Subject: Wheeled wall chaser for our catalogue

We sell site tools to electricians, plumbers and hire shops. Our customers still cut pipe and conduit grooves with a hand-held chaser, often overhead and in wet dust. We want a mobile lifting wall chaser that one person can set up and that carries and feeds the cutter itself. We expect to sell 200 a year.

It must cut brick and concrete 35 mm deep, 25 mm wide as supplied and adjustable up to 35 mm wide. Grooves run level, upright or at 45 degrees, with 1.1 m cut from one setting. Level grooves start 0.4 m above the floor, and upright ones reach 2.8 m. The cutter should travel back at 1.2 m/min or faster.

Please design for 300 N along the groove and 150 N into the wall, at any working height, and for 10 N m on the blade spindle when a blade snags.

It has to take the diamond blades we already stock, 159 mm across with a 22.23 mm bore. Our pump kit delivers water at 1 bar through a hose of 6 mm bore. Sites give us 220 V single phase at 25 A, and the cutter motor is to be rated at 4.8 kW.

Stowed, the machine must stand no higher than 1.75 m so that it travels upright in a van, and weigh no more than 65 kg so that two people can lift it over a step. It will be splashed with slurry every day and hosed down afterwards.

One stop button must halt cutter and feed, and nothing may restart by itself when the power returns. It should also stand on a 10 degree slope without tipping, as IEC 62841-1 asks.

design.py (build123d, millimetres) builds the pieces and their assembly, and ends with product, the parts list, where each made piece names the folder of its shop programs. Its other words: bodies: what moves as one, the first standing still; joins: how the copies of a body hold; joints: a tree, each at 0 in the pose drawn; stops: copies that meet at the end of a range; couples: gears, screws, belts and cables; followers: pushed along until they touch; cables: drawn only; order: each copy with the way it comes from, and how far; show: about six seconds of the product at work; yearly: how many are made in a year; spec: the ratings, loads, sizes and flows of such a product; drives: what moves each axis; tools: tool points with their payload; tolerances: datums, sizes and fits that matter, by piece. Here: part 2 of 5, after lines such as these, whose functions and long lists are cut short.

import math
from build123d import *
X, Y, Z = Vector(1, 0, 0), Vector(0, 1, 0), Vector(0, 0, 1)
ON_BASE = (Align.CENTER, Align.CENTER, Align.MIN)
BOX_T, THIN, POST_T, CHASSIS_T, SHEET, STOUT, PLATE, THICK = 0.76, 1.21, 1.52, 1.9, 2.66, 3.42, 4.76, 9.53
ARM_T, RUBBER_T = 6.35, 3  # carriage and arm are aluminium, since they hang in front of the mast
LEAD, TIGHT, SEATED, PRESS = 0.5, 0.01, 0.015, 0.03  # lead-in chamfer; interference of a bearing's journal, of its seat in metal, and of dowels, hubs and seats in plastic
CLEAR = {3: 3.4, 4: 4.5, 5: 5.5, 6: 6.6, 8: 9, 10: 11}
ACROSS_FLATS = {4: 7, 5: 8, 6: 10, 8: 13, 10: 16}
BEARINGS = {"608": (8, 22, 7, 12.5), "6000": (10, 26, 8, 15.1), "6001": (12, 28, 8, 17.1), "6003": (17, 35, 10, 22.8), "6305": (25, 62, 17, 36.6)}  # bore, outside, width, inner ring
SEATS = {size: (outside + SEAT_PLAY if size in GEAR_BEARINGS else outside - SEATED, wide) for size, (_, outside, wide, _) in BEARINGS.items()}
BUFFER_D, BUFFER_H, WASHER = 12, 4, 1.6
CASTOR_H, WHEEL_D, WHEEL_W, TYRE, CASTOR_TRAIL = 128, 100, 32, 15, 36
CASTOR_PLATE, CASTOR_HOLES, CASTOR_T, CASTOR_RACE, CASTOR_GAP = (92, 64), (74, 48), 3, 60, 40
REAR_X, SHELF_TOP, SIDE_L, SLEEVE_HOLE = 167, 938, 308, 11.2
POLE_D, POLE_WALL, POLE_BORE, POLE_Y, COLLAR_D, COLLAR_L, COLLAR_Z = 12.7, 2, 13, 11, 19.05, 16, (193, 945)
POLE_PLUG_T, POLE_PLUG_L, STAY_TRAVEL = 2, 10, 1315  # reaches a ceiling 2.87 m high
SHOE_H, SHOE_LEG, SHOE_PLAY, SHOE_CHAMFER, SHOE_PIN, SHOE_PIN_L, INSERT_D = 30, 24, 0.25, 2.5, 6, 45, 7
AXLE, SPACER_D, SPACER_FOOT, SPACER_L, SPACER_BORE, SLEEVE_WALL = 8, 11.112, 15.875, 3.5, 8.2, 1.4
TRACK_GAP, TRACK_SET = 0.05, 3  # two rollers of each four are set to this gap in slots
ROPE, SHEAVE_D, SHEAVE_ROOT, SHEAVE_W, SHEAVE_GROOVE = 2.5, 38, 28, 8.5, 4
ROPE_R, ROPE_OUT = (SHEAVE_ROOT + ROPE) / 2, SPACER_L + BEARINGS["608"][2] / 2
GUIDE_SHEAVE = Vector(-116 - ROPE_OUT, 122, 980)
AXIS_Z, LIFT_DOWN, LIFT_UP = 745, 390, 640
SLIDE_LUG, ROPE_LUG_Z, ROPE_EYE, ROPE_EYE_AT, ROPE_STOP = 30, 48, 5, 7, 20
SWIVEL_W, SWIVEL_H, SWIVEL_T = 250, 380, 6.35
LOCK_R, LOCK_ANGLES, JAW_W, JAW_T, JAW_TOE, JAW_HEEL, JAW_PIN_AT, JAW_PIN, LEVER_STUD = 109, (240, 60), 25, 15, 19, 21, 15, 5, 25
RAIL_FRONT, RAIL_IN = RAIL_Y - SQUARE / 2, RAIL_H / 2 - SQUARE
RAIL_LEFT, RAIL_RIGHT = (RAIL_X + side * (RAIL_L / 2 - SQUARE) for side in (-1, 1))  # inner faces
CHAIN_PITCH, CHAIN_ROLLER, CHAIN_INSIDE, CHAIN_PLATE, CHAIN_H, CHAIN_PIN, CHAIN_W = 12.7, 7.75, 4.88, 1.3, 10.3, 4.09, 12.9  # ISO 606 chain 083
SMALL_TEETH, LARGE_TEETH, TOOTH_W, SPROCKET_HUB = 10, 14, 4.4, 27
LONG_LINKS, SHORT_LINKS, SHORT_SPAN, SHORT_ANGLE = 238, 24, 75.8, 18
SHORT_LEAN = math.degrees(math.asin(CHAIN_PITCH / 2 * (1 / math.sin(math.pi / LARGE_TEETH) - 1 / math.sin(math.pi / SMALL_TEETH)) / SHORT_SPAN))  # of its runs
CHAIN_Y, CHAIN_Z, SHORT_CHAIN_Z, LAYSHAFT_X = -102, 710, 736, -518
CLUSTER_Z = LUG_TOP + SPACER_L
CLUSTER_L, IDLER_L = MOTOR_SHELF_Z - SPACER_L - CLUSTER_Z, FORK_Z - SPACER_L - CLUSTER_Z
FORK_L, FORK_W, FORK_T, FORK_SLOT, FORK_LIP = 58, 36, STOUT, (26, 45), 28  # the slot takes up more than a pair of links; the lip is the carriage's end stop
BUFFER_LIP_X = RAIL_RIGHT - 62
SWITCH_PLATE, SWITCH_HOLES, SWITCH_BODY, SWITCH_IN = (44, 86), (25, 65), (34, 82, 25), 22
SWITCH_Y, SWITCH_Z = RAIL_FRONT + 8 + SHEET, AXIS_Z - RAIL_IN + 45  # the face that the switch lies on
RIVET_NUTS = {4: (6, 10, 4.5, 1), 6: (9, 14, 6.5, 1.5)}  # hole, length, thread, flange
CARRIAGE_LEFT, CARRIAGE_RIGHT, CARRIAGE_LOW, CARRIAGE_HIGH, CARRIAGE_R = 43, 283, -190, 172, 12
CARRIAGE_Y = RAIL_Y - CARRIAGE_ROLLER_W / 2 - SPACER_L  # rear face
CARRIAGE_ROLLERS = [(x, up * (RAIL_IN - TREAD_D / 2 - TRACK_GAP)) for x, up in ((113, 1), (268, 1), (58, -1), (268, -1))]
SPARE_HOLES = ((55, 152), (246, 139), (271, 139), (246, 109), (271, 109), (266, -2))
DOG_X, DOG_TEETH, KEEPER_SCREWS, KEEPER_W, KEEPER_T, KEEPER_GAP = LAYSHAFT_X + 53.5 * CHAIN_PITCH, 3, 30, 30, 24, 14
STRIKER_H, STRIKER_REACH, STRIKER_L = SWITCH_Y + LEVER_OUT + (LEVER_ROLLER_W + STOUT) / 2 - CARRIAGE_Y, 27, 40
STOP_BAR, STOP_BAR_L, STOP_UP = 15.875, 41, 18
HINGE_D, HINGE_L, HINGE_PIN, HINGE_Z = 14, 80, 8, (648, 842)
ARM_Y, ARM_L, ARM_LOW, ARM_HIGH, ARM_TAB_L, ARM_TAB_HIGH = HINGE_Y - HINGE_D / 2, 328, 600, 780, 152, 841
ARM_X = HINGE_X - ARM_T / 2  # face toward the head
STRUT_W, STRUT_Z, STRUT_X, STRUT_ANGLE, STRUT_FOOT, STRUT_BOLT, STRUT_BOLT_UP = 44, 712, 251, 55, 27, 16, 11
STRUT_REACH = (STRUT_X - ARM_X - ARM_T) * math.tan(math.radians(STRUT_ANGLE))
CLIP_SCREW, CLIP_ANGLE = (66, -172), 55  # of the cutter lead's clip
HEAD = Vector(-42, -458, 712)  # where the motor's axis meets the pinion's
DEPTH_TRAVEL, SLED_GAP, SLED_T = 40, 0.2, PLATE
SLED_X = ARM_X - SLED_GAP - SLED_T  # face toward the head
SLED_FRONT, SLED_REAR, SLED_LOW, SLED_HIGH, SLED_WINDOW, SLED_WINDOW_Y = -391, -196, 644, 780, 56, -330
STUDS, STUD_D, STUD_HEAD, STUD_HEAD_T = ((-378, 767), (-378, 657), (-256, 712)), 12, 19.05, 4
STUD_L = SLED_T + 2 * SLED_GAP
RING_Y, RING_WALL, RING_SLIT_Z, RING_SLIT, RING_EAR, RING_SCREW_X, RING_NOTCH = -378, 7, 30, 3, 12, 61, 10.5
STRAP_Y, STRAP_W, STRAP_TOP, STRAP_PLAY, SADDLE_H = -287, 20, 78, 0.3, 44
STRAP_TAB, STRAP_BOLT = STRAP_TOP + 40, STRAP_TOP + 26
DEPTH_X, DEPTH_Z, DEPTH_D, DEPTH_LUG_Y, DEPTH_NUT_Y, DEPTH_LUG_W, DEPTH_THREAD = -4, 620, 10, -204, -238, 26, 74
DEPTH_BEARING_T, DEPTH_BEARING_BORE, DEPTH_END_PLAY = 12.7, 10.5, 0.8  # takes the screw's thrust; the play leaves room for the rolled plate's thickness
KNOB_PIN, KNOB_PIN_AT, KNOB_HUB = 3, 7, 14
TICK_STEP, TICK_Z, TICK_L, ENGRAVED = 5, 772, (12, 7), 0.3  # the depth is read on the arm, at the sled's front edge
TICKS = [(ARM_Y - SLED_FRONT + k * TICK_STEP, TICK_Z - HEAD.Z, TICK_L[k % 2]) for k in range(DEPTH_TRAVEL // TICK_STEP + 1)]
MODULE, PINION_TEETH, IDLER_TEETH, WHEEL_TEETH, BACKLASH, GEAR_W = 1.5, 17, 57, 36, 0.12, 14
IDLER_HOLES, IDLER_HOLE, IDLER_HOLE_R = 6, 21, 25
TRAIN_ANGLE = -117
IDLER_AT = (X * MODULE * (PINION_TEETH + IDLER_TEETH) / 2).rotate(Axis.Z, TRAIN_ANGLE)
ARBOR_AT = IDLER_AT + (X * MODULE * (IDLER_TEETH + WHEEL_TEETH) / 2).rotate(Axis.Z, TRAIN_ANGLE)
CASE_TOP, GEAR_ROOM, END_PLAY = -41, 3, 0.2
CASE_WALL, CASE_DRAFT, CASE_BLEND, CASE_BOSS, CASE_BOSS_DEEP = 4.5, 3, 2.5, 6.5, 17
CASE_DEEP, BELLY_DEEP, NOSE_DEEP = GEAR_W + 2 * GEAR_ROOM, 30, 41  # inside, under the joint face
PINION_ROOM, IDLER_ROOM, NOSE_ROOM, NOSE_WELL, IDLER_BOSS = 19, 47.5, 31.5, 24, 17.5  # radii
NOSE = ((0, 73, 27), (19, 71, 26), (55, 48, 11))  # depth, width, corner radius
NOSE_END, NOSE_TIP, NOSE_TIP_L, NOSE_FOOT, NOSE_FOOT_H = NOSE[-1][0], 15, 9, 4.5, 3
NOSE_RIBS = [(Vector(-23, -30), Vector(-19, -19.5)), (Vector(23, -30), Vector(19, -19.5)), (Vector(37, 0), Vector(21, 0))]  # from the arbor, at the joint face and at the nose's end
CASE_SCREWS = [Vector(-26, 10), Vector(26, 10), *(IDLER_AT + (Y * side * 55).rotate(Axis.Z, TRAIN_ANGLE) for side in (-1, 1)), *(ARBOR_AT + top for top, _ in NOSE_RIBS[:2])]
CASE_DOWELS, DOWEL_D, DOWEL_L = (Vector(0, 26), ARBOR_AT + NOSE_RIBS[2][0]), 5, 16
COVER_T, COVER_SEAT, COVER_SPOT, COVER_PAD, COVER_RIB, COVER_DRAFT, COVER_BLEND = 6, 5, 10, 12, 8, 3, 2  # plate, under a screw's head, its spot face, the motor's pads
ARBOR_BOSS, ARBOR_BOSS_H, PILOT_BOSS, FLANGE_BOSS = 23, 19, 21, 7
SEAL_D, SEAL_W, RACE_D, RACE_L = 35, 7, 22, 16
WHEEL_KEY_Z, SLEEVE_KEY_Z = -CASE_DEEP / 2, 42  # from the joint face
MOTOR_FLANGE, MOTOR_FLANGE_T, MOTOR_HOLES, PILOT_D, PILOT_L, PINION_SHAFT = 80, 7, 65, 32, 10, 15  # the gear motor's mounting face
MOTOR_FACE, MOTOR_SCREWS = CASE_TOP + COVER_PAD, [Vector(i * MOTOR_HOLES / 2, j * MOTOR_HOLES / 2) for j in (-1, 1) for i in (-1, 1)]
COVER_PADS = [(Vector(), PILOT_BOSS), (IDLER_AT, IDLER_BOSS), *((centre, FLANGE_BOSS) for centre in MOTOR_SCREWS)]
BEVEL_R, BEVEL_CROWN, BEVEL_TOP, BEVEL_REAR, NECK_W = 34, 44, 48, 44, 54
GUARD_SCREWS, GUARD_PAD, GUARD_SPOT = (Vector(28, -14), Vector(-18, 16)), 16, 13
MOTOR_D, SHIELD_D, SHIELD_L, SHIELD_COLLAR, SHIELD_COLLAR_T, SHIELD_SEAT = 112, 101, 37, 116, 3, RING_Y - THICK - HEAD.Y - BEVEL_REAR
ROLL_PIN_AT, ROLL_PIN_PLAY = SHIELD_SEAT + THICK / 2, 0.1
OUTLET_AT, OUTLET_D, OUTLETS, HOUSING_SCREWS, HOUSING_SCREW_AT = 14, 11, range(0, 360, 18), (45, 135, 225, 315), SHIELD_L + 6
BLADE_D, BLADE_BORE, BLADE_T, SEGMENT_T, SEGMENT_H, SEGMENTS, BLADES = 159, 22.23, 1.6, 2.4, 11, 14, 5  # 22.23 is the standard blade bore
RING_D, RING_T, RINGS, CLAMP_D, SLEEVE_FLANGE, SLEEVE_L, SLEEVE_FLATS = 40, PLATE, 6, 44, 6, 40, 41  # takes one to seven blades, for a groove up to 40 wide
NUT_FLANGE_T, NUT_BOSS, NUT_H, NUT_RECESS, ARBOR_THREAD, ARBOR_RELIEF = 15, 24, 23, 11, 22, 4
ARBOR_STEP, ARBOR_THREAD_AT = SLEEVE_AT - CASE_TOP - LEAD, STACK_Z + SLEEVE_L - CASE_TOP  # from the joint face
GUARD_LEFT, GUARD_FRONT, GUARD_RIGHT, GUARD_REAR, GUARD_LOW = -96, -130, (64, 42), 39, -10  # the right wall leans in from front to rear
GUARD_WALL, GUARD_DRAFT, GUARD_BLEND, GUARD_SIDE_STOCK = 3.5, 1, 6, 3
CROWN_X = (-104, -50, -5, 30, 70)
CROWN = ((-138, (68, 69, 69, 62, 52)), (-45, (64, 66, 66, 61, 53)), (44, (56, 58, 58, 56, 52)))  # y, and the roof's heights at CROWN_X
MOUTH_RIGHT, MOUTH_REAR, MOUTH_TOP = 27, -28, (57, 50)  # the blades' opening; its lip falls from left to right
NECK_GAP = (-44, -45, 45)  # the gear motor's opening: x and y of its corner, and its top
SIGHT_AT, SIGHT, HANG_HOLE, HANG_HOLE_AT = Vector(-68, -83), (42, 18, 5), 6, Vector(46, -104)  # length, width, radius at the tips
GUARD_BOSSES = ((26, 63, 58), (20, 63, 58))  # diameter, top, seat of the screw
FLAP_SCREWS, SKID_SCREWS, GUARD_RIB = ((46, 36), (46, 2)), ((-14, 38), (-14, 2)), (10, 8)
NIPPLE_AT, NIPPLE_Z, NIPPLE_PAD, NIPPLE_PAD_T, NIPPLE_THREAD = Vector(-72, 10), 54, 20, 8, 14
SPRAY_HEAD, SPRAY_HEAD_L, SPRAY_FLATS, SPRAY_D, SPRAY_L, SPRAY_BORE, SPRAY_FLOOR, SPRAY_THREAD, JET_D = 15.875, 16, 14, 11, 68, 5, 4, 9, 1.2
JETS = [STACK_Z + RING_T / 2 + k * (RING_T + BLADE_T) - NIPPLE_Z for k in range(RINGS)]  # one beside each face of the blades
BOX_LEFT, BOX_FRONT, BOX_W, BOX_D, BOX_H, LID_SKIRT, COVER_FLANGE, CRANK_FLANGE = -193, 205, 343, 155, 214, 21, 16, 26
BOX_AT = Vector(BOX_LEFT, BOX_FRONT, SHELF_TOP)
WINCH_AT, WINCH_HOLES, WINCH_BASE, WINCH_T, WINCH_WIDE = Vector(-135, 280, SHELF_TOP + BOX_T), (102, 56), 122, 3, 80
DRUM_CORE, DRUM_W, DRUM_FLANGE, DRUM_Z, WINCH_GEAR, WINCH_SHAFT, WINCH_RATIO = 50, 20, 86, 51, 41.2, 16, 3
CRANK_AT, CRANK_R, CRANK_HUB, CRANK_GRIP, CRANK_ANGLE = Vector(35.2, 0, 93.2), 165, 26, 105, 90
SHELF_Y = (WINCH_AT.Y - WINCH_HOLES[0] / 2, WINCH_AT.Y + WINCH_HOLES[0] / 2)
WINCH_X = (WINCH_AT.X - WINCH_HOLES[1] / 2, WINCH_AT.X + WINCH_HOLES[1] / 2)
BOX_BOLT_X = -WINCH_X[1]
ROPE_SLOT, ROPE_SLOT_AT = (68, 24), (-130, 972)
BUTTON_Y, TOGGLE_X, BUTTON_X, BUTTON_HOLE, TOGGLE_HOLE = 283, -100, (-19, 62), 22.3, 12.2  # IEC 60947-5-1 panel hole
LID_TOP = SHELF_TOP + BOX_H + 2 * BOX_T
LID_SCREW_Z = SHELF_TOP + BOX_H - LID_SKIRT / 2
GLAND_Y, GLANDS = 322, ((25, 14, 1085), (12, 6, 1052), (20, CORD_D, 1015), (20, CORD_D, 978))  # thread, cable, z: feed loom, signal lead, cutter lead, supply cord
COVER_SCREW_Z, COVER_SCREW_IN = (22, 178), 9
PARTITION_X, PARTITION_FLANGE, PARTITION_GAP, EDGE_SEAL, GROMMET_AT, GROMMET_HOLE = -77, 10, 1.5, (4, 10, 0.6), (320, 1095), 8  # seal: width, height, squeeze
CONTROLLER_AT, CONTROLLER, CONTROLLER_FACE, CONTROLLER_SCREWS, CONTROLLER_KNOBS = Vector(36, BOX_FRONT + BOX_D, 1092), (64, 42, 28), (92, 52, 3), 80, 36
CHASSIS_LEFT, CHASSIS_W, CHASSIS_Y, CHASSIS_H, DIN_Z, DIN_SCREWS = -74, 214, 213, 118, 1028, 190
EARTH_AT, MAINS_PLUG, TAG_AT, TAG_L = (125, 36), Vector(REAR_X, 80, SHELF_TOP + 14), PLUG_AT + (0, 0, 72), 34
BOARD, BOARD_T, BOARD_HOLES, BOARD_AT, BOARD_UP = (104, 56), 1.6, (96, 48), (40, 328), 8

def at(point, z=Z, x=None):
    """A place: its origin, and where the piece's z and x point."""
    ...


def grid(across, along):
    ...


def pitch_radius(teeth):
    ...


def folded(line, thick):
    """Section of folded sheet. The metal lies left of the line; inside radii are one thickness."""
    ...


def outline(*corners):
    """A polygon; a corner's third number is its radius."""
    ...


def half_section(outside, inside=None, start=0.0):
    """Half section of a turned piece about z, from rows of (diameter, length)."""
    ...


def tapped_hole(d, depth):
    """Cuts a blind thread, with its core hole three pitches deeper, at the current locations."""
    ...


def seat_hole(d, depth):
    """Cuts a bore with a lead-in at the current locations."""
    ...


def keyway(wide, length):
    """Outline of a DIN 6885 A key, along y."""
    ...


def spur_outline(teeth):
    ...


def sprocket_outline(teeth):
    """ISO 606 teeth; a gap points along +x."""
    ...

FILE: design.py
def make_idler_fork():
    length = RAIL_RIGHT - BUFFER_LIP_X
    with BuildPart() as fork:
        extrude(Plane.XZ * folded([(0, 0), (length, 0), (length, FORK_LIP)], FORK_T), FORK_W / 2, both=True)
        with BuildSketch():
            with Locations((sum(FORK_SLOT) / 2, 0)):
                SlotCenterToCenter(FORK_SLOT[1] - FORK_SLOT[0], SPACER_BORE)  # takes up the chain's slack
        extrude(amount=FORK_T, mode=Mode.SUBTRACT)
    return fork.part


def make_cluster_blank():
    seat, deep = SEATS["608"]
    small, large = CHAIN_Z - CLUSTER_Z - TOOTH_W / 2, SHORT_CHAIN_Z - CLUSTER_Z - TOOTH_W / 2
    with BuildPart() as blank:
        revolve(half_section([(SPROCKET_HUB, CLUSTER_L)], [(seat, deep), (seat - 4, CLUSTER_L - 2 * deep), (seat, deep)]), Axis.Z)
        for teeth, z in ((SMALL_TEETH, small), (LARGE_TEETH, large)):
            with BuildSketch(Plane.XY.offset(z)):
                Circle(round(pitch_radius(teeth)) + 3)
                Circle(SPROCKET_HUB / 2, mode=Mode.SUBTRACT)
            extrude(amount=TOOTH_W)
    return blank.part


def make_cluster_sprocket():
    with BuildPart() as cluster:
        add(make_cluster_blank())
        for teeth, z, turn in ((SMALL_TEETH, CHAIN_Z, 90), (LARGE_TEETH, SHORT_CHAIN_Z, 90 + SHORT_ANGLE - SHORT_LEAN)):
            with BuildSketch(Plane.XY.offset(z - CLUSTER_Z)):
                Circle(2 * pitch_radius(teeth))
                add(sprocket_outline(teeth), rotation=turn, mode=Mode.SUBTRACT)
            extrude(amount=TOOTH_W / 2, both=True, mode=Mode.SUBTRACT)
    return cluster.part


def make_switch_plate():
    with BuildPart() as plate:
        with BuildSketch():
            with Locations((0, AXIS_Z - RAIL_IN - SWITCH_Z)):
                Rectangle(*SWITCH_PLATE, align=(Align.CENTER, Align.MIN))
            with Locations(*grid(*SWITCH_HOLES)):
                Circle(CLEAR[5] / 2, mode=Mode.SUBTRACT)
        extrude(amount=SHEET)
    return plate.part


# ================================================================ carriage
def make_carriage_plate():
    """The origin is on the swivel axis."""
    with BuildPart() as plate:
        with BuildSketch():
            with Locations((CARRIAGE_LEFT, CARRIAGE_LOW)):
                RectangleRounded(CARRIAGE_RIGHT - CARRIAGE_LEFT, CARRIAGE_HIGH - CARRIAGE_LOW, CARRIAGE_R, align=Align.MIN)
            with Locations(*CARRIAGE_ROLLERS[:2]):
                Circle(SPACER_BORE / 2, mode=Mode.SUBTRACT)
            with Locations(*CARRIAGE_ROLLERS[2:]):
                SlotCenterToCenter(TRACK_SET, SPACER_BORE, rotation=90, mode=Mode.SUBTRACT)
            with Locations(*SPARE_HOLES, (STRUT_X + STRUT_BOLT, STRUT_Z + STRUT_BOLT_UP - AXIS_Z)):
                Circle(CLEAR[6] / 2, mode=Mode.SUBTRACT)
        extrude(amount=ARM_T)
        with Locations(*[(DOG_X, CHAIN_Z - AXIS_Z + side * KEEPER_SCREWS / 2) for side in (-1, 1)]):
            Hole(4 / 2)
        with Locations(CLIP_SCREW):
            Hole(5 / 2)
    return plate.part


def make_chain_dog():
    """A short rack that stands in the chain's front run."""
    line, seat = CHAIN_Y - pitch_radius(SMALL_TEETH) - CARRIAGE_Y, 0.51 * CHAIN_ROLLER
    with BuildPart() as dog:
        with BuildSketch():
            Rectangle(DOG_TEETH * CHAIN_PITCH, line, align=(Align.CENTER, Align.MIN))
            with Locations((0, line)), GridLocations(CHAIN_PITCH, 0, DOG_TEETH, 1):
                Trapezoid(CHAIN_PITCH - 2 * seat, 3.5, 75, align=(Align.CENTER, Align.MIN))
            with Locations((0, line)), GridLocations(CHAIN_PITCH, 0, DOG_TEETH + 1, 1):
                Circle(seat, mode=Mode.SUBTRACT)
        extrude(amount=STOUT / 2, both=True)
    return dog.part


def make_chain_keeper():
    deep = CHAIN_Y - pitch_radius(SMALL_TEETH) - CARRIAGE_Y + CHAIN_H / 2 + 0.3
    with BuildPart() as keeper:
        Box(KEEPER_W, KEEPER_SCREWS + 12, KEEPER_T, align=ON_BASE)
        Box(KEEPER_W, KEEPER_GAP, deep, align=ON_BASE, mode=Mode.SUBTRACT)
        with GridLocations(0, KEEPER_SCREWS, 1, 2):
            Hole(CLEAR[4] / 2)
    return keeper.part


def make_striker():
    """It stands on y = 0; its edge at x = 0 meets a switch's roller."""
    with BuildPart() as striker:
        extrude(folded([(0, STRIKER_H), (-STRIKER_REACH, STRIKER_H), (-STRIKER_REACH, 0)], STOUT), STRIKER_L / 2, both=True)
    return striker.part


def make_stop_bar():
    with BuildPart() as bar:
        Box(STOP_BAR, STOP_BAR, STOP_BAR_L, align=ON_BASE)
    return bar.part


def make_head_arm():
    """x runs from the hinge toward the wall; the origin is level with the motor's axis."""
    low, high, tab = ARM_LOW - HEAD.Z, ARM_HIGH - HEAD.Z, ARM_TAB_HIGH - HEAD.Z
    clear = HINGE_Z[0] - HEAD.Z + 1
    with BuildPart() as arm:
        with BuildSketch():
            add(outline((2, low, 2), (ARM_L, low, 6), (ARM_L, high, 6), (ARM_TAB_L, high, 4), (ARM_TAB_L, tab + 7, 6), (8, tab + 7, 3), (0, tab), (0, clear), (2, clear - 3)))
            with Locations(*[(ARM_Y - y, z - HEAD.Z) for y, z in STUDS], (ARM_Y - CARRIAGE_Y + ARM_T + STRUT_REACH + STRUT_BOLT, STRUT_Z - HEAD.Z)):
                Circle(CLEAR[6] / 2, mode=Mode.SUBTRACT)
        extrude(amount=ARM_T)
        for x, top, length in TICKS:
            with Locations((x, top, ARM_T)):
                Box(ENGRAVED, length, ENGRAVED, align=(Align.CENTER, Align.MAX, Align.MAX), mode=Mode.SUBTRACT)
    return arm.part


def make_strut():
    """The origin is the corner between carriage and arm."""
    out = STRUT_X - ARM_X - ARM_T
    with BuildPart() as strut:
        extrude(folded([(out + STRUT_FOOT, 0), (out, 0), (0, -STRUT_REACH), (0, -STRUT_REACH - STRUT_FOOT)], SHEET), STRUT_W / 2, both=True)
        with Locations(at((out + STRUT_BOLT, 0, STRUT_BOLT_UP), Y), at((0, -STRUT_REACH - STRUT_BOLT, 0), X)):
            Hole(CLEAR[6] / 2, 2 * SHEET)
    return strut.part


# ================================================================ depth sled
def make_sled():
    """x runs away from the wall; the origin is beside HEAD."""
    front, rear, low, high = SLED_FRONT - HEAD.Y, SLED_REAR - HEAD.Y, SLED_LOW - HEAD.Z, SLED_HIGH - HEAD.Z
    strap, nut, top, foot = STRAP_Y - HEAD.Y, DEPTH_NUT_Y - HEAD.Y, STRAP_TOP + 9, DEPTH_Z - HEAD.Z - DEPTH_LUG_W / 2 - 3
    with BuildPart() as sled:
        with BuildSketch():
            add(outline((front, low, 5), (nut - 40, low, 8), (nut - 18, foot, 4), (nut + 10, foot, 4), (nut + 10, -25, 8), (rear, -25, 5), (rear, 25, 5), (strap + 18, high, 8), (strap + 18, top, 4),
                        (strap - 18, top, 4), (strap - 18, high, 4), (front, high, 5)))
            with Locations(*[(y - HEAD.Y + DEPTH_TRAVEL / 2, z - HEAD.Z) for y, z in STUDS]):
                SlotCenterToCenter(DEPTH_TRAVEL, STUD_D + 0.2, mode=Mode.SUBTRACT)
            with Locations((SLED_WINDOW_Y - HEAD.Y, 0)):
                Circle(SLED_WINDOW / 2, mode=Mode.SUBTRACT)
        extrude(amount=SLED_T)
    return sled.part


def make_sled_stud():
    with BuildPart() as stud:
        revolve(half_section([(STUD_D, STUD_L), (STUD_HEAD, STUD_HEAD_T)], [(6, STUD_L + STUD_HEAD_T)]), Axis.Z)
    return stud.part


def make_clamp_ring():
    foot, ear = SLED_X - HEAD.X, RING_SLIT_Z + RING_SLIT + RING_EAR
    with BuildPart() as ring:
        with BuildSketch():
            Circle(MOTOR_D / 2 + RING_WALL)
            add(outline((30, -RING_SLIT_Z), (foot, -RING_SLIT_Z), (foot, RING_SLIT_Z), (foot - 4, RING_SLIT_Z), (foot - 4, ear, 3), (30, ear)))
            Circle(MOTOR_D / 2, mode=Mode.SUBTRACT)
            with Locations((0, RING_SLIT_Z)):
                Rectangle(foot, RING_SLIT, align=Align.MIN, mode=Mode.SUBTRACT)
            # The head's pin lies in this notch, and keeps the blades in line with the feed.
            Rectangle((MOTOR_D + DOWEL_L) / 2 + 1, DOWEL_D + ROLL_PIN_PLAY, align=(Align.MIN, Align.CENTER), mode=Mode.SUBTRACT)
            with PolarLocations(MOTOR_D / 2 - 2, len(HOUSING_SCREWS), HOUSING_SCREWS[0]):  # the housing's screws pass here
                Circle(RING_NOTCH / 2, mode=Mode.SUBTRACT)
        extrude(amount=THICK)
        with Locations(at((RING_SCREW_X, RING_SLIT_Z, THICK / 2), Y)):
            tapped_hole(5, 12)
        with Locations(at((RING_SCREW_X, ear, THICK / 2), Y)):
            Hole(CLEAR[5] / 2, RING_EAR + 1)
    return ring.part


def make_motor_strap():
    foot, left, low = SLED_X - HEAD.X, -MOTOR_D / 2 - STRAP_PLAY - PLATE, -MOTOR_D / 2 - PLATE
    with BuildPart() as strap:
        extrude(folded([(left, STRAP_TAB), (left, low), (foot, low)], PLATE), STRAP_W / 2, both=True)
        with Locations(at((left, STRAP_BOLT, 0), X)):
            Hole(CLEAR[6] / 2)
    return strap.part


def make_strap_bar():
    foot, left = SLED_X - HEAD.X, -MOTOR_D / 2 - STRAP_PLAY
    with BuildPart() as bar:
        extrude(folded([(left, STRAP_TAB), (left, STRAP_TOP), (foot, STRAP_TOP)], PLATE), STRAP_W / 2, both=True)
        with Locations(at((left, STRAP_BOLT, 0), X)):
            Hole(CLEAR[6] / 2)
        with Locations(at((0, STRAP_TOP, 0), Y)):
            Hole(CLEAR[8] / 2)
    return bar.part


def make_saddle():
    """With the strap's outer leg it takes the cut's side force at the motor's tail."""
    foot = SLED_X - HEAD.X
    with BuildPart() as saddle:
        with BuildSketch():
            with Locations((foot, 0)):
                Rectangle(20, SADDLE_H, align=(Align.MAX, Align.CENTER))
            Circle(MOTOR_D / 2 + STRAP_PLAY, mode=Mode.SUBTRACT)
        extrude(amount=PLATE)
    return saddle.part


def depth_lug(reach, hole, thick):
    half = DEPTH_LUG_W / 2
    with BuildPart() as lug:
        extrude(outline((reach, -half), (reach, half), (-half, half, 10), (-half, -half, 10)), thick, dir=Z)
        Hole(hole / 2)
    return lug.part


def make_depth_bearing():
    return depth_lug(ARM_X - DEPTH_X, DEPTH_BEARING_BORE, DEPTH_BEARING_T)


def make_depth_nut():
    return depth_lug(SLED_X - DEPTH_X, DEPTH_D, THICK)


def make_depth_screw():
    """z runs toward the wall; the origin is the collar's face on its bearing."""
    journal, stub = DEPTH_BEARING_T + DEPTH_END_PLAY, 12
    with BuildPart() as screw:
        revolve(half_section([(8, stub - 2), (6.2, 2), (DEPTH_D, journal), (15.875, 4), (7.7, 3), (DEPTH_D, DEPTH_THREAD)], start=-journal - stub), Axis.Z)
        with Locations(at((0, 0, -journal - KNOB_PIN_AT), X)):
            Hole((KNOB_PIN - PRESS) / 2)
    return screw.part


# ================================================================ cutter head
def drafted(centre, radius, deep, top, blend=CASE_BLEND):
    """A cast round that narrows downward from the joint face; top is stock above that face."""
    slope = math.tan(math.radians(CASE_DRAFT))
    with BuildPart() as piece:
        with Locations(centre - Z * deep):
            Cone(radius - deep * slope, radius + top * slope, deep + top, align=ON_BASE)
        fillet(piece.edges().filter_by(GeomType.CIRCLE).sort_by(Axis.Z)[0], blend)
    return piece.part


def nose_rib(upper, lower, top):
    """A boss for a screw or a dowel, which runs down the nose as a rib."""
    slope = math.tan(math.radians(CASE_DRAFT))
    with BuildPart() as rib:
        for centre, z, radius in ((upper, top, CASE_BOSS + top * slope), (upper, -CASE_BOSS_DEEP, CASE_BOSS - CASE_BOSS_DEEP * slope), (lower, -NOSE_END, NOSE_FOOT)):
            with BuildSketch(Plane.XY.offset(z)), Locations(ARBOR_AT + centre):
                Circle(radius)
        loft(ruled=True)
    return rib.part


def case_outside(top=0.0):
    slope = math.tan(math.radians(CASE_DRAFT))
    with BuildPart() as case:
        for deep, wide, radius in NOSE:
            more = 0 if deep else top
            with BuildSketch(Plane.XY.offset(more - deep)), Locations(ARBOR_AT):
                RectangleRounded(wide + 2 * more * slope, wide + 2 * more * slope, radius + more * slope)
        loft(ruled=True)
        fillet(case.edges().group_by(Axis.Z)[0], CASE_BLEND)
        add([nose_rib(upper, lower, top) for upper, lower in NOSE_RIBS])
        with Locations(*[ARBOR_AT + lower - Z * NOSE_END for _, lower in NOSE_RIBS[:2]]):
            Cone(NOSE_FOOT - 1.5, NOSE_FOOT, NOSE_FOOT_H, align=(Align.CENTER, Align.CENTER, Align.MAX))
        with Locations(ARBOR_AT - Z * NOSE_END):
            Cone(NOSE_TIP - 1.5, NOSE_TIP, NOSE_TIP_L, align=(Align.CENTER, Align.CENTER, Align.MAX))
        add(drafted(IDLER_AT, IDLER_ROOM + CASE_WALL, BELLY_DEEP + CASE_WALL, top, 2 * CASE_BLEND + 1))
        add(drafted(Vector(), PINION_ROOM + CASE_WALL, CASE_DEEP + CASE_WALL, top, 2 * CASE_BLEND + 1))
        add([drafted(centre, CASE_BOSS, CASE_BOSS_DEEP, top) for centre in (*CASE_SCREWS[:4], CASE_DOWELS[0])])
    return case.part


def case_inside(top=0.0):
    slope = math.tan(math.radians(CASE_DRAFT))
    knee, rise = NOSE[1][0], BELLY_DEEP - CASE_DEEP
    with BuildPart() as room:
        add(drafted(Vector(), PINION_ROOM, CASE_DEEP, top))
        with BuildSketch(Plane(IDLER_AT, x_dir=X, z_dir=-Y)):  # the idler's bearing stands in a boss
            add(outline((0, top), (0, -CASE_DEEP), (IDLER_BOSS, -CASE_DEEP, CASE_BLEND), (IDLER_BOSS + rise * slope, -BELLY_DEEP, CASE_BLEND), (IDLER_ROOM - BELLY_DEEP * slope, -BELLY_DEEP, CASE_BLEND), (IDLER_ROOM + top * slope, top)))
        revolve(axis=Axis(IDLER_AT, Z))
        with BuildSketch(Plane(ARBOR_AT, x_dir=X, z_dir=-Y)):
            add(outline((0, top), (0, -NOSE_DEEP), (NOSE_WELL, -NOSE_DEEP, CASE_BLEND), (NOSE_ROOM - knee * slope, -knee), (NOSE_ROOM + top * slope, top)))
        revolve(axis=Axis(ARBOR_AT, Z))
    return room.part


def make_gear_case():
    """The origin is on the joint face."""
    with BuildPart() as case:
        add(case_outside())
        add(case_inside(), mode=Mode.SUBTRACT)
        for centre, floor, bearing in ((IDLER_AT, CASE_DEEP, "6000"), (ARBOR_AT, NOSE_DEEP, "6001")):
            seat, wide = SEATS[bearing]
            with Locations(centre - Z * floor):
                seat_hole(seat, wide + END_PLAY)
                Hole(seat / 2 - 2, wide + 1)
        with Locations(*CASE_SCREWS):
            tapped_hole(5, 12)
        with Locations(*CASE_DOWELS):
            Hole((DOWEL_D - PRESS) / 2, DOWEL_L / 2)
    return case.part


def cover_outline():
    with BuildSketch() as shape:
        RectangleRounded(MOTOR_FLANGE + 4, MOTOR_FLANGE + 4, FLANGE_BOSS + 2.5)
        with Locations(IDLER_AT):
            Circle(IDLER_ROOM + CASE_WALL)
        with Locations(*CASE_SCREWS[2:], CASE_DOWELS[1]):
            Circle(CASE_BOSS)
        with Locations(ARBOR_AT):
            RectangleRounded(NOSE[0][1], *NOSE[0][1:])
        offset(amount=6)
        offset(amount=-6)  # blends the inside corners
    return shape.sketch


def cover_casting(stock=0.0):
    """With that stock on the joint face and on the faces of the bosses."""
    slope = math.tan(math.radians(COVER_DRAFT))
    bosses = [(ARBOR_AT, ARBOR_BOSS, ARBOR_BOSS_H + stock), *((centre, radius, COVER_PAD + stock) for centre, radius in COVER_PADS)]
    with BuildPart() as cover:
        extrude(Plane.XY.offset(COVER_T) * cover_outline(), -COVER_T - stock, taper=-1)
        with BuildSketch(Plane.XY.offset(COVER_T)), Locations(ARBOR_AT / 2):
            Rectangle(ARBOR_AT.length, COVER_RIB, rotation=TRAIN_ANGLE)
        extrude(amount=COVER_PAD - 1 - COVER_T, taper=COVER_DRAFT)
        for centre, radius, high in bosses:
            with BuildSketch(Plane(centre, x_dir=X, z_dir=-Y)):
                add(outline((0, COVER_T - 1), (radius + COVER_BLEND + 0.3, COVER_T - 1), (radius + COVER_BLEND + 0.3, COVER_T), (radius, COVER_T, COVER_BLEND), (radius - (high - COVER_T) * slope, high), (0, high)))
            revolve(axis=Axis(centre, Z))
    return cover.part


def make_gear_cover():
    """The origin is on the joint face."""
    with BuildPart() as cover:
        add(cover_casting())
        for centre, bearing, through in ((IDLER_AT, "6000", 0), (ARBOR_AT, "6003", 26)):
            seat, wide = SEATS[bearing]
            with Locations(at(centre, -Z)):
                seat_hole(seat, wide)
                Hole(through / 2) if through else Hole(seat / 2 - 2, wide + 1)
        with Locations(at((0, 0, 0), -Z)):
            seat_hole(PILOT_D, COVER_PAD)
        with Locations(*CASE_DOWELS):
            Hole(DOWEL_D / 2 + 0.01)
        with Locations(ARBOR_AT + Z * ARBOR_BOSS_H):
            seat_hole(SEAL_D, SEAL_W)
        with Locations((0, 0, COVER_PAD)):
            seat_hole(PILOT_D, COVER_PAD)
            with Locations(*CASE_SCREWS):
                CounterBoreHole(CLEAR[5] / 2, COVER_SPOT / 2, COVER_PAD - COVER_SEAT)
            with Locations(*MOTOR_SCREWS):
                Hole(5 / 2)
    return cover.part


def centred(shaft):
    """With 60 degree centre holes in both ends, for grinding."""
    box = shaft.bounding_box()
    with BuildPart() as piece:
        add(shaft)
        with Locations(at(Z * box.min.Z, Z), at(Z * box.max.Z, -Z)):
            Cone(1.5, 0, 2.6, align=ON_BASE, mode=Mode.SUBTRACT)
    return piece.part

def make_idler_blank():
    with BuildPart() as gear:
        revolve(half_section([(10 + TIGHT, 8), (14, GEAR_ROOM), (MODULE * (IDLER_TEETH + 2), GEAR_W), (14, GEAR_ROOM), (10 + TIGHT, 8)], start=-CASE_DEEP - 8), Axis.Z)
    return centred(gear.part)


def make_idler_gear():
    with BuildPart() as gear:
        add(make_idler_blank())
        with BuildSketch(Plane.XY.offset(-CASE_DEEP / 2)):
            Circle(MODULE * IDLER_TEETH)
            add(spur_outline(IDLER_TEETH), mode=Mode.SUBTRACT)
        extrude(amount=GEAR_W / 2, both=True, mode=Mode.SUBTRACT)
        with PolarLocations(IDLER_HOLE_R, IDLER_HOLES):
            Hole(IDLER_HOLE / 2)
    return gear.part


def make_wheel_blank():
    with BuildPart() as gear:
        revolve(half_section([(MODULE * (WHEEL_TEETH + 2), GEAR_W)], [(17, GEAR_W)]), Axis.Z)
    return gear.part


def make_arbor_wheel():
    with BuildPart() as gear:
        add(make_wheel_blank())
        extrude(spur_outline(WHEEL_TEETH), GEAR_W, dir=Z, mode=Mode.INTERSECT)
        Box(17 / 2 + 2.3, 5, GEAR_W, align=(Align.MIN, Align.CENTER, Align.MIN), mode=Mode.SUBTRACT)
    return gear.part


def make_arbor_blank():
    with BuildPart() as arbor:
        revolve(half_section([(12 + TIGHT, 8), (15, NOSE_DEEP - CASE_DEEP), (17 + PRESS, GEAR_W + GEAR_ROOM), (22, GEAR_ROOM), (17 + TIGHT, ARBOR_STEP),
                              (13.98, ARBOR_THREAD_AT - ARBOR_RELIEF - ARBOR_STEP), (11, ARBOR_RELIEF), (14, ARBOR_THREAD)], start=-NOSE_DEEP - 8), Axis.Z)
    return centred(arbor.part)


def make_arbor():
    """The origin is level with the case's joint face."""
    with BuildPart() as arbor:
        add(make_arbor_blank())
        extrude(at((17 / 2 - 3, 0, WHEEL_KEY_Z), X) * keyway(5, 12), 5, mode=Mode.SUBTRACT)
        extrude(at((14 / 2 - 2.5, 0, SLEEVE_KEY_Z), X) * keyway(4, 16), 5, mode=Mode.SUBTRACT)
    return arbor.part


def make_sleeve_blank():
    with BuildPart() as piece:
        revolve(half_section([(CLAMP_D, SLEEVE_FLANGE), (BLADE_BORE - 0.05, SLEEVE_L)], [(14, SLEEVE_FLANGE + SLEEVE_L)]), Axis.Z)
    return piece.part


def make_blade_sleeve():
    with BuildPart() as piece:
        add(make_sleeve_blank())
        Box(14 / 2 + 1.8, 4, SLEEVE_FLANGE + SLEEVE_L, align=(Align.MIN, Align.CENTER, Align.MIN), mode=Mode.SUBTRACT)
        Box(CLAMP_D + 2, SLEEVE_FLATS, 2 * (SLEEVE_FLANGE + SLEEVE_L), mode=Mode.INTERSECT)  # a spanner holds the arbor here
    return piece.part


def make_blade_ring():
    with BuildPart() as ring:
        Cylinder(RING_D / 2, RING_T, align=ON_BASE)
        Hole(BLADE_BORE / 2 + 0.12)
    return ring.part


def make_flange_nut():
    with BuildPart() as nut:
        revolve(half_section([(CLAMP_D, NUT_FLANGE_T), (NUT_BOSS, NUT_H - NUT_FLANGE_T)], [(BLADE_BORE + 0.17, NUT_RECESS), (14, NUT_H - NUT_RECESS)]), Axis.Z)
        with Locations((0, 0, NUT_FLANGE_T)), GridLocations(0, 34, 1, 2):
            Hole(5 / 2, 6)  # for the pin spanner
    return nut.part


def hood(left, front, inset, blend):
    """The crowned hood as a solid, between those faces at its rim; its roof and its other walls lie inset within the guard's."""
    corners = ((left, front, 9 - inset), (GUARD_RIGHT[0] - inset, front, 9 - inset), (GUARD_RIGHT[1] - inset, GUARD_REAR - inset, 28 - inset), (left, GUARD_REAR - inset, 28 - inset))
    with BuildPart() as body:
        for y, heights in CROWN:
            with BuildSketch(Plane.XZ.offset(-y)):
                with BuildLine():
                    roof = Spline(*[(x, z - inset) for x, z in zip(CROWN_X, heights)])
                    Polyline(roof @ 1, (CROWN_X[-1], GUARD_LOW - 5), (CROWN_X[0], GUARD_LOW - 5), roof @ 0)
                make_face()
        loft()
        extrude(Plane.XY.offset(GUARD_LOW) * outline(*corners), 100, dir=Z, taper=GUARD_DRAFT, mode=Mode.INTERSECT)
        fillet(body.faces().sort_by(Axis.Z)[-1].edges(), blend)
    return body.part


def guard_outside(stock=0.0):
    """With that stock on the bosses."""
    with BuildPart() as outside:
        add(hood(GUARD_LEFT - GUARD_SIDE_STOCK, GUARD_FRONT - GUARD_SIDE_STOCK, 0, GUARD_BLEND))
        for centre, d, top in (*((centre, d, top) for centre, (d, top, _) in zip(GUARD_SCREWS, GUARD_BOSSES)), (NIPPLE_AT, NIPPLE_PAD, NIPPLE_Z + NIPPLE_PAD_T)):
            with Locations(centre + Z * (top + stock)):
                Cone(d / 2 + 1.5, d / 2, 10 + stock, align=(Align.CENTER, Align.CENTER, Align.MAX))
    return outside.part


def guard_mouth():
    left, front, lean = CROWN_X[0], CROWN[0][0], (MOUTH_TOP[1] - GUARD_LOW) * math.tan(math.radians(GUARD_DRAFT))
    with BuildPart() as mouth:
        with BuildSketch(Plane.XZ.offset(-MOUTH_REAR)):
            add(outline((left, GUARD_LOW), (MOUTH_RIGHT + lean, GUARD_LOW), (MOUTH_RIGHT, MOUTH_TOP[1], 4), (left, MOUTH_TOP[0])))
        extrude(amount=MOUTH_REAR - front)
        with BuildSketch(Plane.XY.offset(GUARD_LOW)), Locations((left, front)):
            Rectangle(CROWN_X[-1] - left, MOUTH_REAR - front, align=Align.MIN)
        extrude(amount=100, taper=GUARD_DRAFT, mode=Mode.INTERSECT)
    return mouth.part


def sight_hole():
    """Two arcs with rounded tips."""
    long, wide, tip = SIGHT
    reach, rise = long / 2 - tip, wide / 2 - tip
    with BuildSketch() as lens:
        with BuildLine():
            for side in (-1, 1):
                ThreePointArc(SIGHT_AT - X * reach, SIGHT_AT + Y * side * rise, SIGHT_AT + X * reach)
        make_face()
        offset(amount=tip)
    return lens.sketch


def guard_inside(stock=0.0):
    """The room under the roof, with the openings for blades and gear motor."""
    wide, deep = GUARD_RIB
    with BuildPart() as room:
        add(hood(GUARD_LEFT + GUARD_WALL, GUARD_FRONT + GUARD_WALL, GUARD_WALL, GUARD_BLEND - GUARD_WALL))
        with BuildSketch(Plane.XY.offset(GUARD_LOW)):  # ribs for the screws of flap and skid
            with Locations((FLAP_SCREWS[0][0], GUARD_FRONT)):
                RectangleRounded(wide, 2 * deep, 4)
            with Locations((GUARD_LEFT, SKID_SCREWS[0][0])):
                RectangleRounded(2 * deep, wide, 4)
        extrude(amount=100, taper=-GUARD_DRAFT, mode=Mode.SUBTRACT)
        for centre, d, low in (*((centre, GUARD_PAD, BEVEL_TOP) for centre in GUARD_SCREWS), (NIPPLE_AT, NIPPLE_PAD, NIPPLE_Z)):
            with Locations(centre + Z * (low - stock)):
                Cone(d / 2, d / 2 + 2, 20, align=ON_BASE, mode=Mode.SUBTRACT)
        add(guard_mouth())
        with BuildSketch(Plane.XY.offset(GUARD_LOW)), Locations(NECK_GAP[:2]):
            Rectangle(CROWN_X[-1] - NECK_GAP[0], CROWN[-1][0] - NECK_GAP[1], align=Align.MIN)
        extrude(amount=NECK_GAP[2] - GUARD_LOW, taper=GUARD_DRAFT)
    return room.part


def make_guard():
    """The origin is HEAD. Front and left side are faced."""
    with BuildPart() as guard:
        add(guard_outside())
        add(guard_inside(), mode=Mode.SUBTRACT)
        split(bisect_by=at((0, GUARD_FRONT, 0), Y) * Plane.XY)
        split(bisect_by=at((GUARD_LEFT, 0, 0), X) * Plane.XY)
        for centre, (_, top, seat) in zip(GUARD_SCREWS, GUARD_BOSSES):
            with Locations(centre + Z * top):
                CounterBoreHole(CLEAR[6] / 2, GUARD_SPOT / 2, top - seat)
        with Locations(NIPPLE_AT):
            Hole(10.2 / 2)
        with Locations(HANG_HOLE_AT):
            Hole(HANG_HOLE / 2)
        extrude(sight_hole(), 100, dir=Z, mode=Mode.SUBTRACT)
        with Locations(*[at((x, GUARD_FRONT, z), -Y) for x, z in FLAP_SCREWS], *[at((GUARD_LEFT, y, z), -X) for y, z in SKID_SCREWS]):
            Hole(5 / 2, GUARD_RIB[1] + 2)
    return guard.part


def make_splash_flap():
    with BuildPart() as flap:
        with BuildSketch():
            add(outline((31, 50, 2), (31, -52, 40), (62, -92, 36), (109, -92, 24), (109, 18, 30), (90, 50, 8)))
            with Locations(*FLAP_SCREWS):
                Circle(CLEAR[5] / 2, mode=Mode.SUBTRACT)
        extrude(amount=RUBBER_T)
    return flap.part


def make_side_skid():
    """x runs away from the wall; the jaws pass above and below the blades."""
    with BuildPart() as skid:
        with BuildSketch():
            add(outline((GUARD_FRONT, 72, 4), (GUARD_FRONT, 55, 4), (-26, 48, 8), (-26, -22, 8), (GUARD_FRONT, -22, 4), (GUARD_FRONT, -48, 4), (-10, -48, 20), (24, -14, 20), (24, 64, 8)))
            with Locations(*SKID_SCREWS):
                Circle(CLEAR[5] / 2, mode=Mode.SUBTRACT)
        extrude(amount=SWIVEL_T)
    return skid.part


def make_spray_blank():
    with BuildPart() as bar:
        revolve(half_section([(SPRAY_D, SPRAY_L - SPRAY_HEAD_L), (SPRAY_HEAD, SPRAY_HEAD_L)], start=-SPRAY_L), Axis.Z)
        seat_hole(10, SPRAY_THREAD)  # M10 x 1, for the nipple
        Hole(9 / 2, SPRAY_THREAD + 3)
        Hole(SPRAY_BORE / 2, SPRAY_L - SPRAY_FLOOR)
    return bar.part


def make_spray_bar():
    """It hangs under z = 0; its jets point along +x, in between the blades."""
    with BuildPart() as bar:
        add(make_spray_blank())
        Box(2 * SPRAY_HEAD, SPRAY_FLATS, 2 * SPRAY_L, mode=Mode.INTERSECT)
        with Locations(*[at((SPRAY_D / 2, 0, z), X) for z in JETS]):
            Hole(JET_D / 2, SPRAY_D / 2)
    return bar.part


# ================================================================ control box
def make_box_shell():
    """Front, sides and floor; the origin is the left front corner."""
    relief = 2 * BOX_T + 0.5
    crank = WINCH_AT + (0, CRANK_AT.X, CRANK_AT.Z) - BOX_AT
    with BuildPart() as shell:
        extrude(Plane.XY.offset(relief) * folded([(0, BOX_D), (0, 0), (BOX_W, 0), (BOX_W, BOX_D)], BOX_T), BOX_H - relief, dir=Z)
        extrude(Plane.YZ.offset(relief) * folded([(0, 20), (0, 0), (BOX_D - 2, 0)], BOX_T), BOX_W - 2 * relief, dir=X)
        with Locations(*[Vector(x, y, SHELF_TOP) - BOX_AT for x in (*WINCH_X, BOX_BOLT_X) for y in SHELF_Y]):
            Hole(CLEAR[8] / 2)
        with BuildSketch(Plane.XZ), Locations((ROPE_SLOT_AT[0] - BOX_LEFT, ROPE_SLOT_AT[1] - SHELF_TOP)):
            RectangleRounded(*ROPE_SLOT, 2)
        extrude(amount=-BOX_T, mode=Mode.SUBTRACT)
        with BuildSketch(Plane.YZ), Locations((crank.Y + BOX_D / 2, crank.Z)):
            SlotCenterToCenter(BOX_D, 38)  # the winch slides in from behind
        extrude(amount=BOX_T, mode=Mode.SUBTRACT)
        for thread, _, z in GLANDS:
            with Locations(at((BOX_W, GLAND_Y - BOX_FRONT, z - SHELF_TOP), X)):
                Hole(thread / 2 + 0.2, 2 * BOX_T)
        with Locations(*[at((0, BOX_D - COVER_SCREW_IN, z), X) for z in COVER_SCREW_Z]):
            Hole(CLEAR[4] / 2)
        with Locations(at((0, BOX_D / 2, LID_SCREW_Z - SHELF_TOP), X)):
            Hole(CLEAR[4] / 2)
    return shell.part


def make_box_back():
    left, right = BOX_T, BOX_W - BOX_T
    with BuildPart() as back:
        extrude(Plane.XY.offset(2) * folded([(right, -COVER_FLANGE), (right, 0), (left, 0), (left, -CRANK_FLANGE)], BOX_T), BOX_H - 3, dir=Z)  # the left flange shuts the crank's slot
        with Locations(*[at((0, -COVER_SCREW_IN, z), X) for z in COVER_SCREW_Z]):
            Hole(CLEAR[4] / 2)
        with BuildSketch(Plane.XZ), Locations((CONTROLLER_AT.X - BOX_LEFT, CONTROLLER_AT.Z - SHELF_TOP)):
            RectangleRounded(CONTROLLER[0] + 1, CONTROLLER[1] + 1, 1)
            with GridLocations(CONTROLLER_SCREWS, 0, 2, 1):
                Circle(CLEAR[4] / 2)
        extrude(amount=BOX_T, mode=Mode.SUBTRACT)
    return back.part


def make_box_partition():
    """It shuts the electrics off from the winch and its wet rope. The origin is on the floor, at the front wall; the flanges point to the winch."""
    deep, high, relief = BOX_D - 2 * BOX_T - PARTITION_GAP, BOX_H - PARTITION_GAP, 2 * BOX_T + 1.5
    with BuildPart() as partition:
        extrude(Plane.XY.offset(relief) * folded([(-PARTITION_FLANGE, 0), (0, 0), (0, deep)], BOX_T), high - EDGE_SEAL[1] - relief, dir=Z)
        extrude(Plane.XZ.offset(-relief) * folded([(-PARTITION_FLANGE, 0), (0, 0), (0, high)], BOX_T), deep - EDGE_SEAL[1] - relief, dir=Y)
        with Locations((0, relief, relief)):
            Box(BOX_T, deep - relief, high - relief, align=(Align.MAX, Align.MIN, Align.MIN))
        with Locations(at((0, GROMMET_AT[0] - BOX_FRONT - BOX_T, GROMMET_AT[1] - SHELF_TOP - BOX_T), X)):
            Hole(GROMMET_HOLE / 2)
    return partition.part


def make_box_lid():
    """The origin is the left front corner of the box, level with the lid's top."""
    low, front, rear = -BOX_T - LID_SKIRT, -BOX_T - 0.2, BOX_D + BOX_T + 0.2
    relief = 2 * BOX_T + 0.5
    with BuildPart() as lid:
        extrude(Plane.XZ.offset(-front - relief) * folded([(BOX_W + BOX_T, low), (BOX_W + BOX_T, 0), (-BOX_T, 0), (-BOX_T, low)], BOX_T), rear - front - 2 * relief, dir=Y)
        extrude(Plane.YZ.offset(relief - BOX_T) * folded([(rear, low), (rear, 0), (front, 0), (front, low)], BOX_T), BOX_W + 2 * BOX_T - 2 * relief, dir=X)
        with Locations(*[(x - BOX_LEFT, BUTTON_Y - BOX_FRONT) for x in BUTTON_X]):
            Hole(BUTTON_HOLE / 2)
        with Locations((TOGGLE_X - BOX_LEFT, BUTTON_Y - BOX_FRONT)):
            Hole(TOGGLE_HOLE / 2)
        with Locations(at((0, BOX_D / 2, LID_SCREW_Z - LID_TOP), X)):
            Hole(CLEAR[4] / 2)
    return lid.part


def make_chassis():
    corner = Vector(CHASSIS_LEFT, CHASSIS_Y, SHELF_TOP + BOX_T)
    with BuildPart() as chassis:
        extrude(Plane.YZ * folded([(0, CHASSIS_H), (0, 0), (BOX_FRONT + BOX_D - 2 - CHASSIS_Y, 0)], CHASSIS_T), CHASSIS_W, dir=X)
        with Locations(*[Vector(BOX_BOLT_X, y, corner.Z) - corner for y in SHELF_Y]):
            Hole(CLEAR[8] / 2)
        with Locations(Vector(*BOARD_AT, corner.Z) - corner), Locations(*grid(*BOARD_HOLES)):
            Hole(4.2 / 2)  # clinch standoffs
        with Locations(*[at((CHASSIS_W / 2 + side * DIN_SCREWS / 2, 0, DIN_Z - corner.Z), Y) for side in (-1, 1)]):
            Hole(5.4 / 2)  # clinch nuts
        with Locations(at((EARTH_AT[0] - corner.X, 0, EARTH_AT[1]), Y)):
            Hole(CLEAR[4] / 2)
    return chassis.part


def make_relay_board():
    with BuildPart() as board:
        with BuildSketch():
            Rectangle(*BOARD)
            with Locations(*grid(*BOARD_HOLES)):
                Circle(3.2 / 2, mode=Mode.SUBTRACT)
        extrude(amount=BOARD_T)
    return board.part


# ================================================================ standard parts
def hexagon(across):
    with BuildSketch() as shape:
        RegularPolygon(across / 2, 6, major_radius=False)
    return shape.sketch


def make_cap_screw(d, length):
    head = {4: 7, 5: 8.5, 6: 10, 8: 13}[d]
    with BuildPart() as screw:
        revolve(half_section([(d, length), (head, d)], start=-length), Axis.Z)
        extrude(Plane.XY.offset(d) * hexagon(min(d - 1, 6)), -0.55 * d, mode=Mode.SUBTRACT)
    return screw.part


def domed(d, length, head, high):
    with BuildPart() as screw:
        with BuildSketch(Plane.XZ):
            with BuildLine():
                Polyline((0.3 * head, high), (0, high), (0, -length), (d / 2 - LEAD, -length), (d / 2, LEAD - length), (d / 2, 0), (head / 2, 0), (head / 2, 0.25 * high))
                RadiusArc((head / 2, 0.25 * high), (0.3 * head, high), -0.6 * head)
            make_face()
        revolve(axis=Axis.Z)
    return screw.part


def make_button_screw(d, length):
    head, high, key = {4: (7.6, 2.2, 2.5), 5: (9.5, 2.75, 3), 6: (10.5, 3.3, 4), 8: (14, 4.4, 5)}[d]
    with BuildPart() as screw:
        add(domed(d, length, head, high))
        extrude(Plane.XY.offset(high) * hexagon(key), -0.6 * high, mode=Mode.SUBTRACT)
    return screw.part


def make_pan_screw(d, length):
    """With a cross recess."""
    head, high = {3: (5.6, 2.4), 4: (8, 3.1)}[d]
    with BuildPart() as screw:
        add(domed(d, length, head, high))
        with Locations((0, 0, high)), PolarLocations(0, 2, angular_range=180):
            Box(head / 2, 0.9, high, mode=Mode.SUBTRACT)
    return screw.part


def make_sunk_screw(d, length):
    with BuildPart() as screw:
        revolve(Plane.XZ * outline((0, 0), (1.12 * d, 0), (d / 2, -0.62 * d), (d / 2, LEAD - length), (d / 2 - LEAD, -length), (0, -length)), Axis.Z)
        extrude(hexagon({6: 4, 8: 5}[d]), -0.42 * d, mode=Mode.SUBTRACT)
    return screw.part


def make_hex_bolt(d, length):
    with BuildPart() as bolt:
        revolve(half_section([(d, length + 1)], start=-length), Axis.Z)
        extrude(hexagon(ACROSS_FLATS[d]), {6: 4, 8: 5.3}[d])
    return bolt.part


def make_set_screw(d, length):
    with BuildPart() as screw:
        revolve(half_section([(d, length)], start=-length), Axis.Z)
        extrude(hexagon(d / 2), -0.45 * d, mode=Mode.SUBTRACT)
    return screw.part


def make_nut(d, high, across=None):
    with BuildPart() as nut:
        extrude(hexagon(across or ACROSS_FLATS[d]), high)
        Hole(d / 2)
    return nut.part


def make_lock_nut(d):
    hex_high, high = {6: (5.2, 7), 8: (6.8, 9.2)}[d]
    with BuildPart() as nut:
        extrude(hexagon(ACROSS_FLATS[d]), hex_high)
        with Locations((0, 0, hex_high)):
            Cone(0.47 * ACROSS_FLATS[d], 0.41 * ACROSS_FLATS[d], high - hex_high, align=ON_BASE)
        Hole(d / 2)
    return nut.part


def turned(outside, inside=None, start=0.0):
    with BuildPart() as piece:
        revolve(half_section(outside, inside, start), Axis.Z)
    return piece.part


def ring(outside, inside, high):
    with BuildPart() as piece:
        Cylinder(outside / 2, high, align=ON_BASE)
        Hole(inside / 2)
    return piece.part


def make_washer(d):
    return ring(2 * d, d + 0.4, WASHER)


def make_dowel(d, length):
    return turned([(d, length)])


def make_key(wide, length):
    with BuildPart() as key:
        extrude(keyway(wide, length), wide)
    return key.part


def make_inner_ring(size):
    bore, _, wide, outside = BEARINGS[size]
    return ring(outside, bore, wide)


def make_outer_ring(size):
    _, outside, wide, inner = BEARINGS[size]
    with BuildPart() as piece:
        add(ring(outside, inner + 0.2, wide))
        with Locations((0, 0, 0), (0, 0, wide)):
            Cylinder(outside / 2 - 1.6, 0.8, mode=Mode.SUBTRACT)  # the seals lie in
    return piece.part


def make_buffer():
    with BuildPart() as buffer:
        Cone(0.42 * BUFFER_D, BUFFER_D / 2, BUFFER_H, align=(Align.CENTER, Align.CENTER, Align.MAX))
    return buffer.part


def make_rivet_nut(d):
    hole, length, threaded, flange = RIVET_NUTS[d]
    return turned([(hole, length), (hole + 2 + d / 4, flange)], [(d, threaded), (1.2 * d, length - threaded + flange)], -length)


def make_insert():
    with BuildPart() as insert:
        Cylinder(INSERT_D / 2, 7, align=(Align.CENTER, Align.CENTER, Align.MAX))
        Hole(6 / 2)
    return insert.part


def make_rope_stop():
    return ring(8, ROPE, ROPE_STOP)


def make_pole_plug():
    """The origin is on the pole's end."""
    return turned([(POLE_D - 2 * POLE_WALL + 0.2, POLE_PLUG_L), (POLE_D, POLE_PLUG_T)], start=-POLE_PLUG_L)


def make_clinch_nut():
    return turned([(5.4, 0.9), (7.9, 2)], [(4, 2.9)], -0.9)


def make_clinch_standoff():
    return ring(4.2, 3, BOARD_UP)


def make_shaft_seal():
    return turned([(SEAL_D, SEAL_W)], [(SEAL_D - 5, SEAL_W - 2), (RACE_D, 2)])


def make_seal_race():
    """The seal runs on it, and its face takes the blade nut's force."""
    return ring(RACE_D, 17, RACE_L)


# ================================================================ bought units: castors, winch, handles
def make_castor_plate():
    with BuildPart() as plate:
        with BuildSketch():
            RectangleRounded(*CASTOR_PLATE, 7)
            with Locations(*grid(*CASTOR_HOLES)):
                Circle(CLEAR[8] / 2, mode=Mode.SUBTRACT)
        extrude(amount=-CASTOR_T)
        revolve(half_section([(18, 2), (11, 8.2), (CASTOR_RACE - 6, 4.5)], start=-CASTOR_T - 14.7), Axis.Z)  # king pin and upper race
    return plate.part


def make_castor_fork():
    """With its brake pedal; the wheel trails toward -x."""
    axle, crown, pedal, leg = WHEEL_D / 2 - CASTOR_H, -CASTOR_T - 10, -CASTOR_TRAIL - WHEEL_D / 2 - 24, CASTOR_GAP / 2 + 2.5
    with BuildPart() as fork:
        with BuildSketch(Plane.XZ):
            add(outline((CASTOR_RACE / 2, crown), (CASTOR_RACE / 2 - 3, crown - 14, 10), (-CASTOR_TRAIL + 9, axle - 12, 10), (-CASTOR_TRAIL - 14, axle - 12, 10), (-CASTOR_TRAIL - 12, crown - 26, 4),
                        (pedal + 34, crown - 30, 4), (pedal + 24, crown - 14, 4), (pedal + 24, crown - 6, 3), (-CASTOR_RACE / 2, crown)))
        extrude(amount=leg, both=True)
        extrude(Plane.XZ * outline((CASTOR_RACE, crown - 2.5), (-CASTOR_RACE / 2, crown - 2.5), (pedal + 20, crown - 9), (pedal + 20, -CASTOR_H), (CASTOR_RACE, -CASTOR_H)), CASTOR_GAP / 2, both=True, mode=Mode.SUBTRACT)
        extrude(Plane.XZ * outline((pedal + 30, crown - 6), (pedal + 16, crown - 8), (pedal + 12, crown - 2, 3), (pedal, crown - 2, 4), (pedal, crown - 20, 4), (pedal + 12, crown - 20, 3), (pedal + 16, crown - 15), (pedal + 30, crown - 15)),
                CASTOR_GAP / 2 - 4, both=True)
        with Locations((0, 0, crown)):
            Cone(CASTOR_RACE / 2, CASTOR_RACE / 2 - 2, 5.3, align=ON_BASE)  # lower race
        Hole(11.2 / 2)
        with Locations(at((-CASTOR_TRAIL, 0, axle), Y)):
            Hole(AXLE / 2)
    return fork.part


def make_castor_axle():
    with BuildPart() as axle:
        Cylinder(AXLE / 2, CASTOR_GAP + 20)
        for side in (-1, 1):
            extrude(Plane.XY.offset(side * (CASTOR_GAP / 2 + 2.5)) * hexagon(ACROSS_FLATS[AXLE]), side * 5.5)
    return axle.part


def make_castor_wheel():
    with BuildPart() as wheel:
        Cylinder(WHEEL_D / 2 - TYRE, WHEEL_W - 2)
        with Locations((0, 0, -WHEEL_W / 2), (0, 0, WHEEL_W / 2)):
            Cylinder(WHEEL_D / 2 - TYRE - 4, 14, mode=Mode.SUBTRACT)
        Cylinder(13, CASTOR_GAP - 0.4)
        Hole(AXLE / 2 + 0.1)
    return wheel.part


def make_castor_tyre():
    with BuildPart() as tyre:
        revolve(Plane.XZ * outline((WHEEL_D / 2 - TYRE, -WHEEL_W / 2), (WHEEL_D / 2, -WHEEL_W / 2, 7), (WHEEL_D / 2, WHEEL_W / 2, 7), (WHEEL_D / 2 - TYRE, WHEEL_W / 2)), Axis.Z)
    return tyre.part


def make_winch_frame():
    """The drum turns about y; the crank stands out at +y."""
    side = WINCH_WIDE / 2 + 1
    with BuildPart() as frame:
        Box(WINCH_BASE, 2 * (side + WINCH_T), WINCH_T, align=ON_BASE)
        with Locations(*grid(*WINCH_HOLES)):
            Hole(CLEAR[8] / 2)
        for y in (-side, side + WINCH_T):
            with BuildSketch(Plane.XZ.offset(-y)):
                add(outline((-WINCH_BASE / 2, 0), (WINCH_BASE / 2, 0), (WINCH_BASE / 2 - 8, CRANK_AT.Z + 18, 14), (CRANK_AT.X - 12, CRANK_AT.Z + 18, 14), (-WINCH_BASE / 2, 16)))
                with Locations((0, DRUM_Z), (CRANK_AT.X, CRANK_AT.Z)):
                    Circle(WINCH_SHAFT / 2 + 0.1, mode=Mode.SUBTRACT)
            extrude(amount=WINCH_T)
    return frame.part


def make_winch_drum():
    """With its gear wheel, teeth left out; z is the frame's y."""
    out = WINCH_WIDE / 2 + 1 + WINCH_T
    flange = WINCH_AT.X - GUIDE_SHEAVE.X - ROPE_OUT - DRUM_W / 2 - 3  # the core lies in line with the guide sheave
    return turned([(2 * WINCH_GEAR, 10), (WINCH_SHAFT, out + 1 + flange), (DRUM_FLANGE, 3), (DRUM_CORE, DRUM_W), (DRUM_FLANGE, 3), (WINCH_SHAFT, out - flange - DRUM_W - 2)], start=-out - 11)


def make_winch_crank():
    """Pinion, load brake, arm and grip; z is the frame's y."""
    out = WINCH_WIDE / 2 + 1 + WINCH_T
    pinion = 2 * ((CRANK_AT - Z * DRUM_Z).length - WINCH_GEAR) - 1
    with BuildPart() as crank:
        revolve(half_section([(pinion, 10), (WINCH_SHAFT, 2 * out + 2), (47, 6), (34, CRANK_HUB - 7)], start=-out - 11), Axis.Z)
        with BuildSketch(Plane.XY.offset(out + CRANK_HUB)), Locations((CRANK_R / 2, 0)):
            SlotCenterToCenter(CRANK_R, 28)
        extrude(amount=8)
        with Locations((CRANK_R, 0, out + CRANK_HUB + 8)):
            Cone(11, 13.5, CRANK_GRIP, align=ON_BASE)
        fillet(crank.edges().sort_by(Axis.Z)[-1], 7)
    return crank.part


def make_clamping_lever():
    with BuildPart() as lever:
        revolve(half_section([(10, LEVER_STUD), (16, 8), (22, 23)], start=-LEVER_STUD), Axis.Z)
        extrude(Plane.XZ * outline((0, 16), (30, 22, 30), (78, 38, 3), (78, 47, 3), (30, 32, 30), (0, 28)), 6.5, both=True)
    return lever.part
